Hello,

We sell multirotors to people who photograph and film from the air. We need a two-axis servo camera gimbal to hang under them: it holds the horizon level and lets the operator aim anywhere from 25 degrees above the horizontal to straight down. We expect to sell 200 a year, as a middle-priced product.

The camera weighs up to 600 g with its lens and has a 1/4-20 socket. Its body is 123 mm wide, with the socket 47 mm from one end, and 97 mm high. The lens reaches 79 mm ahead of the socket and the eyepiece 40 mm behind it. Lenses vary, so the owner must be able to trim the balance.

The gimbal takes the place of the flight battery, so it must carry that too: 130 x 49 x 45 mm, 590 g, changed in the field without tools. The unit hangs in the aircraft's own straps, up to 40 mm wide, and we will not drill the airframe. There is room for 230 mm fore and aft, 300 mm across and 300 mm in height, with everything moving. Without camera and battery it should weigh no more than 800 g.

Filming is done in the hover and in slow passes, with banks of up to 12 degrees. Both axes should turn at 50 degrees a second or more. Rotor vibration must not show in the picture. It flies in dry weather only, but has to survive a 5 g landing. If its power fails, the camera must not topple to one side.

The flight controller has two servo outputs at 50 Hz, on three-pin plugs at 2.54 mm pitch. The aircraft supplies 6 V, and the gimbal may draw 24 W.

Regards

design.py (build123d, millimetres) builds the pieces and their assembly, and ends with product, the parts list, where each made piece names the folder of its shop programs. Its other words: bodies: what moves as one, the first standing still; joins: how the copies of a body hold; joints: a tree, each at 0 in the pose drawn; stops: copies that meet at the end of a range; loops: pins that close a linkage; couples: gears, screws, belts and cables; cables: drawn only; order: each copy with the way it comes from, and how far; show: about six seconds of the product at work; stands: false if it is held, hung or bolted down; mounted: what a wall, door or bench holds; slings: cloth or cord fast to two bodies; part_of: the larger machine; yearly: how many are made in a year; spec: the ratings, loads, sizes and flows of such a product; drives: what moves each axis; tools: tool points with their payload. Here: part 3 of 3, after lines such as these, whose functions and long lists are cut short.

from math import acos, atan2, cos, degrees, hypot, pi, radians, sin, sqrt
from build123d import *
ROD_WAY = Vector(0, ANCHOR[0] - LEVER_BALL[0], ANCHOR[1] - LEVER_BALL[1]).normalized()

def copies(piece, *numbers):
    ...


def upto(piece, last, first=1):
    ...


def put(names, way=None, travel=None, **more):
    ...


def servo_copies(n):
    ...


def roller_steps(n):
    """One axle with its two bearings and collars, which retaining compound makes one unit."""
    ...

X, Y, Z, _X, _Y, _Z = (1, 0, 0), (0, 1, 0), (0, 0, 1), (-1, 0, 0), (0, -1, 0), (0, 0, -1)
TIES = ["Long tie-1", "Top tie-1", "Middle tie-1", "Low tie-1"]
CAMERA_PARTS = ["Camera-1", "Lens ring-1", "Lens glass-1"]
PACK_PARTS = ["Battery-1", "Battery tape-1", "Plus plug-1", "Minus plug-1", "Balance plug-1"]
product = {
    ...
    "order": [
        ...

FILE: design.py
        {"group": "arch", "steps": [
            put("Arch plate-1"), put(upto("Standoff", 7), X, 10), put(upto("Arch screw", 7), _X, 12), put("@tilt axis", X, 60),
            put("Arch plate-2", X, 50), put(upto("Arch screw", 14, 8), X, 12), put("Belt-1", in_place="tied")]},
        {"group": "hanger", "steps": [put("Battery hanger-1"), put(copies("Grommet", 5, 6), _X, 8), put(copies("Grommet", 7, 8), X, 8),
                                      put("Lower pad-1", Z, 30), put("Middle pad-1", Z, 15), put("Battery mat-1", _Z, 5)]},
        *[roller_steps(n) for n in range(1, 5)],
        # The saddle lies on its back: the arch rests on the first two rollers, and each of the others on the arch, until its screws are in
        put("Saddle-1"), put(upto("Clinch nut", 4), _Z, 5), put(copies("Grommet", 1, 2), _X, 8), put(copies("Grommet", 3, 4), X, 8),
        put("@roller 1", _Y, 20), put("Roller screw-1", _X, 12), put("@roller 2", Y, 20), put("Roller screw-2", _X, 12), put("Roller screw-3", X, 12),
        put("@arch", _Z, 60), put("@roller 3", _Z, 20), put("Roller screw-4", _X, 12), put("Roller screw-5", X, 12),
        put("@roller 4", _Z, 20), put("Roller screw-6", _X, 12), put("Roller screw-7", X, 12),
        put(servo_copies(2), _Y, 30), *[put(tie, in_place="tied") for tie in TIES], put("Lever-1", X, 10), put("Spline screw-1", X, 10),
        {"group": "rod", "steps": [put("Pushrod-1"), put(["Link socket-1", "Link ball-1"], -ROD_WAY, 10), put(["Link socket-2", "Link ball-2"], ROD_WAY, 10)]},
        put("Anchor spacer-1", X, 8), put("@rod", X, 15), put("Anchor screw-1", X, 20), put("Ball screw-1", X, 15),
        put(upto("Servo plug", 2), _Y, 20), put("Lead tie-1", in_place="tied"),
        put(upto("Rail", 2), _X, 205), put("@hanger", X, 100), put(copies("Foam roll", 1, 2), _X, 55), put(copies("Foam roll", 3, 4), X, 55),
        put(copies("Rail washer", 1, 2), _X, 5), put(copies("Rail screw", 1, 2), _X, 14), put(copies("Rail washer", 3, 4), X, 5), put(copies("Rail screw", 3, 4), X, 14),
        put("Upper pad-1", Z, 20), put(PACK_PARTS, _Z, 20), put("Battery strap-1", in_place="wound"),
        put("Camera pad-1", Z, 5), put(CAMERA_PARTS, _X, 100), put("Camera screw-1", _Z, 14),
        put("Lug strap-1", in_place="threaded"), put("Neck strap-1", in_place="threaded"), put("Strap keeper-1", along="Neck strap-1"),
    ],
    "show": [
        {"move": {"roll": 16}, "seconds": 0.8}, {"move": {"roll": -14}, "seconds": 1.3}, {"move": {"roll": 0}, "seconds": 0.7},
        {"move": {"tilt": 85}, "seconds": 1.4}, {"move": {"tilt": -20}, "seconds": 1.4}, {"move": {"tilt": 0}, "seconds": 0.6},
    ],
    "spec": {"grams": 1630, "volts": 6, "watts": 24, "mates": [["Camera screw-1", "1/4-20"]]},
}
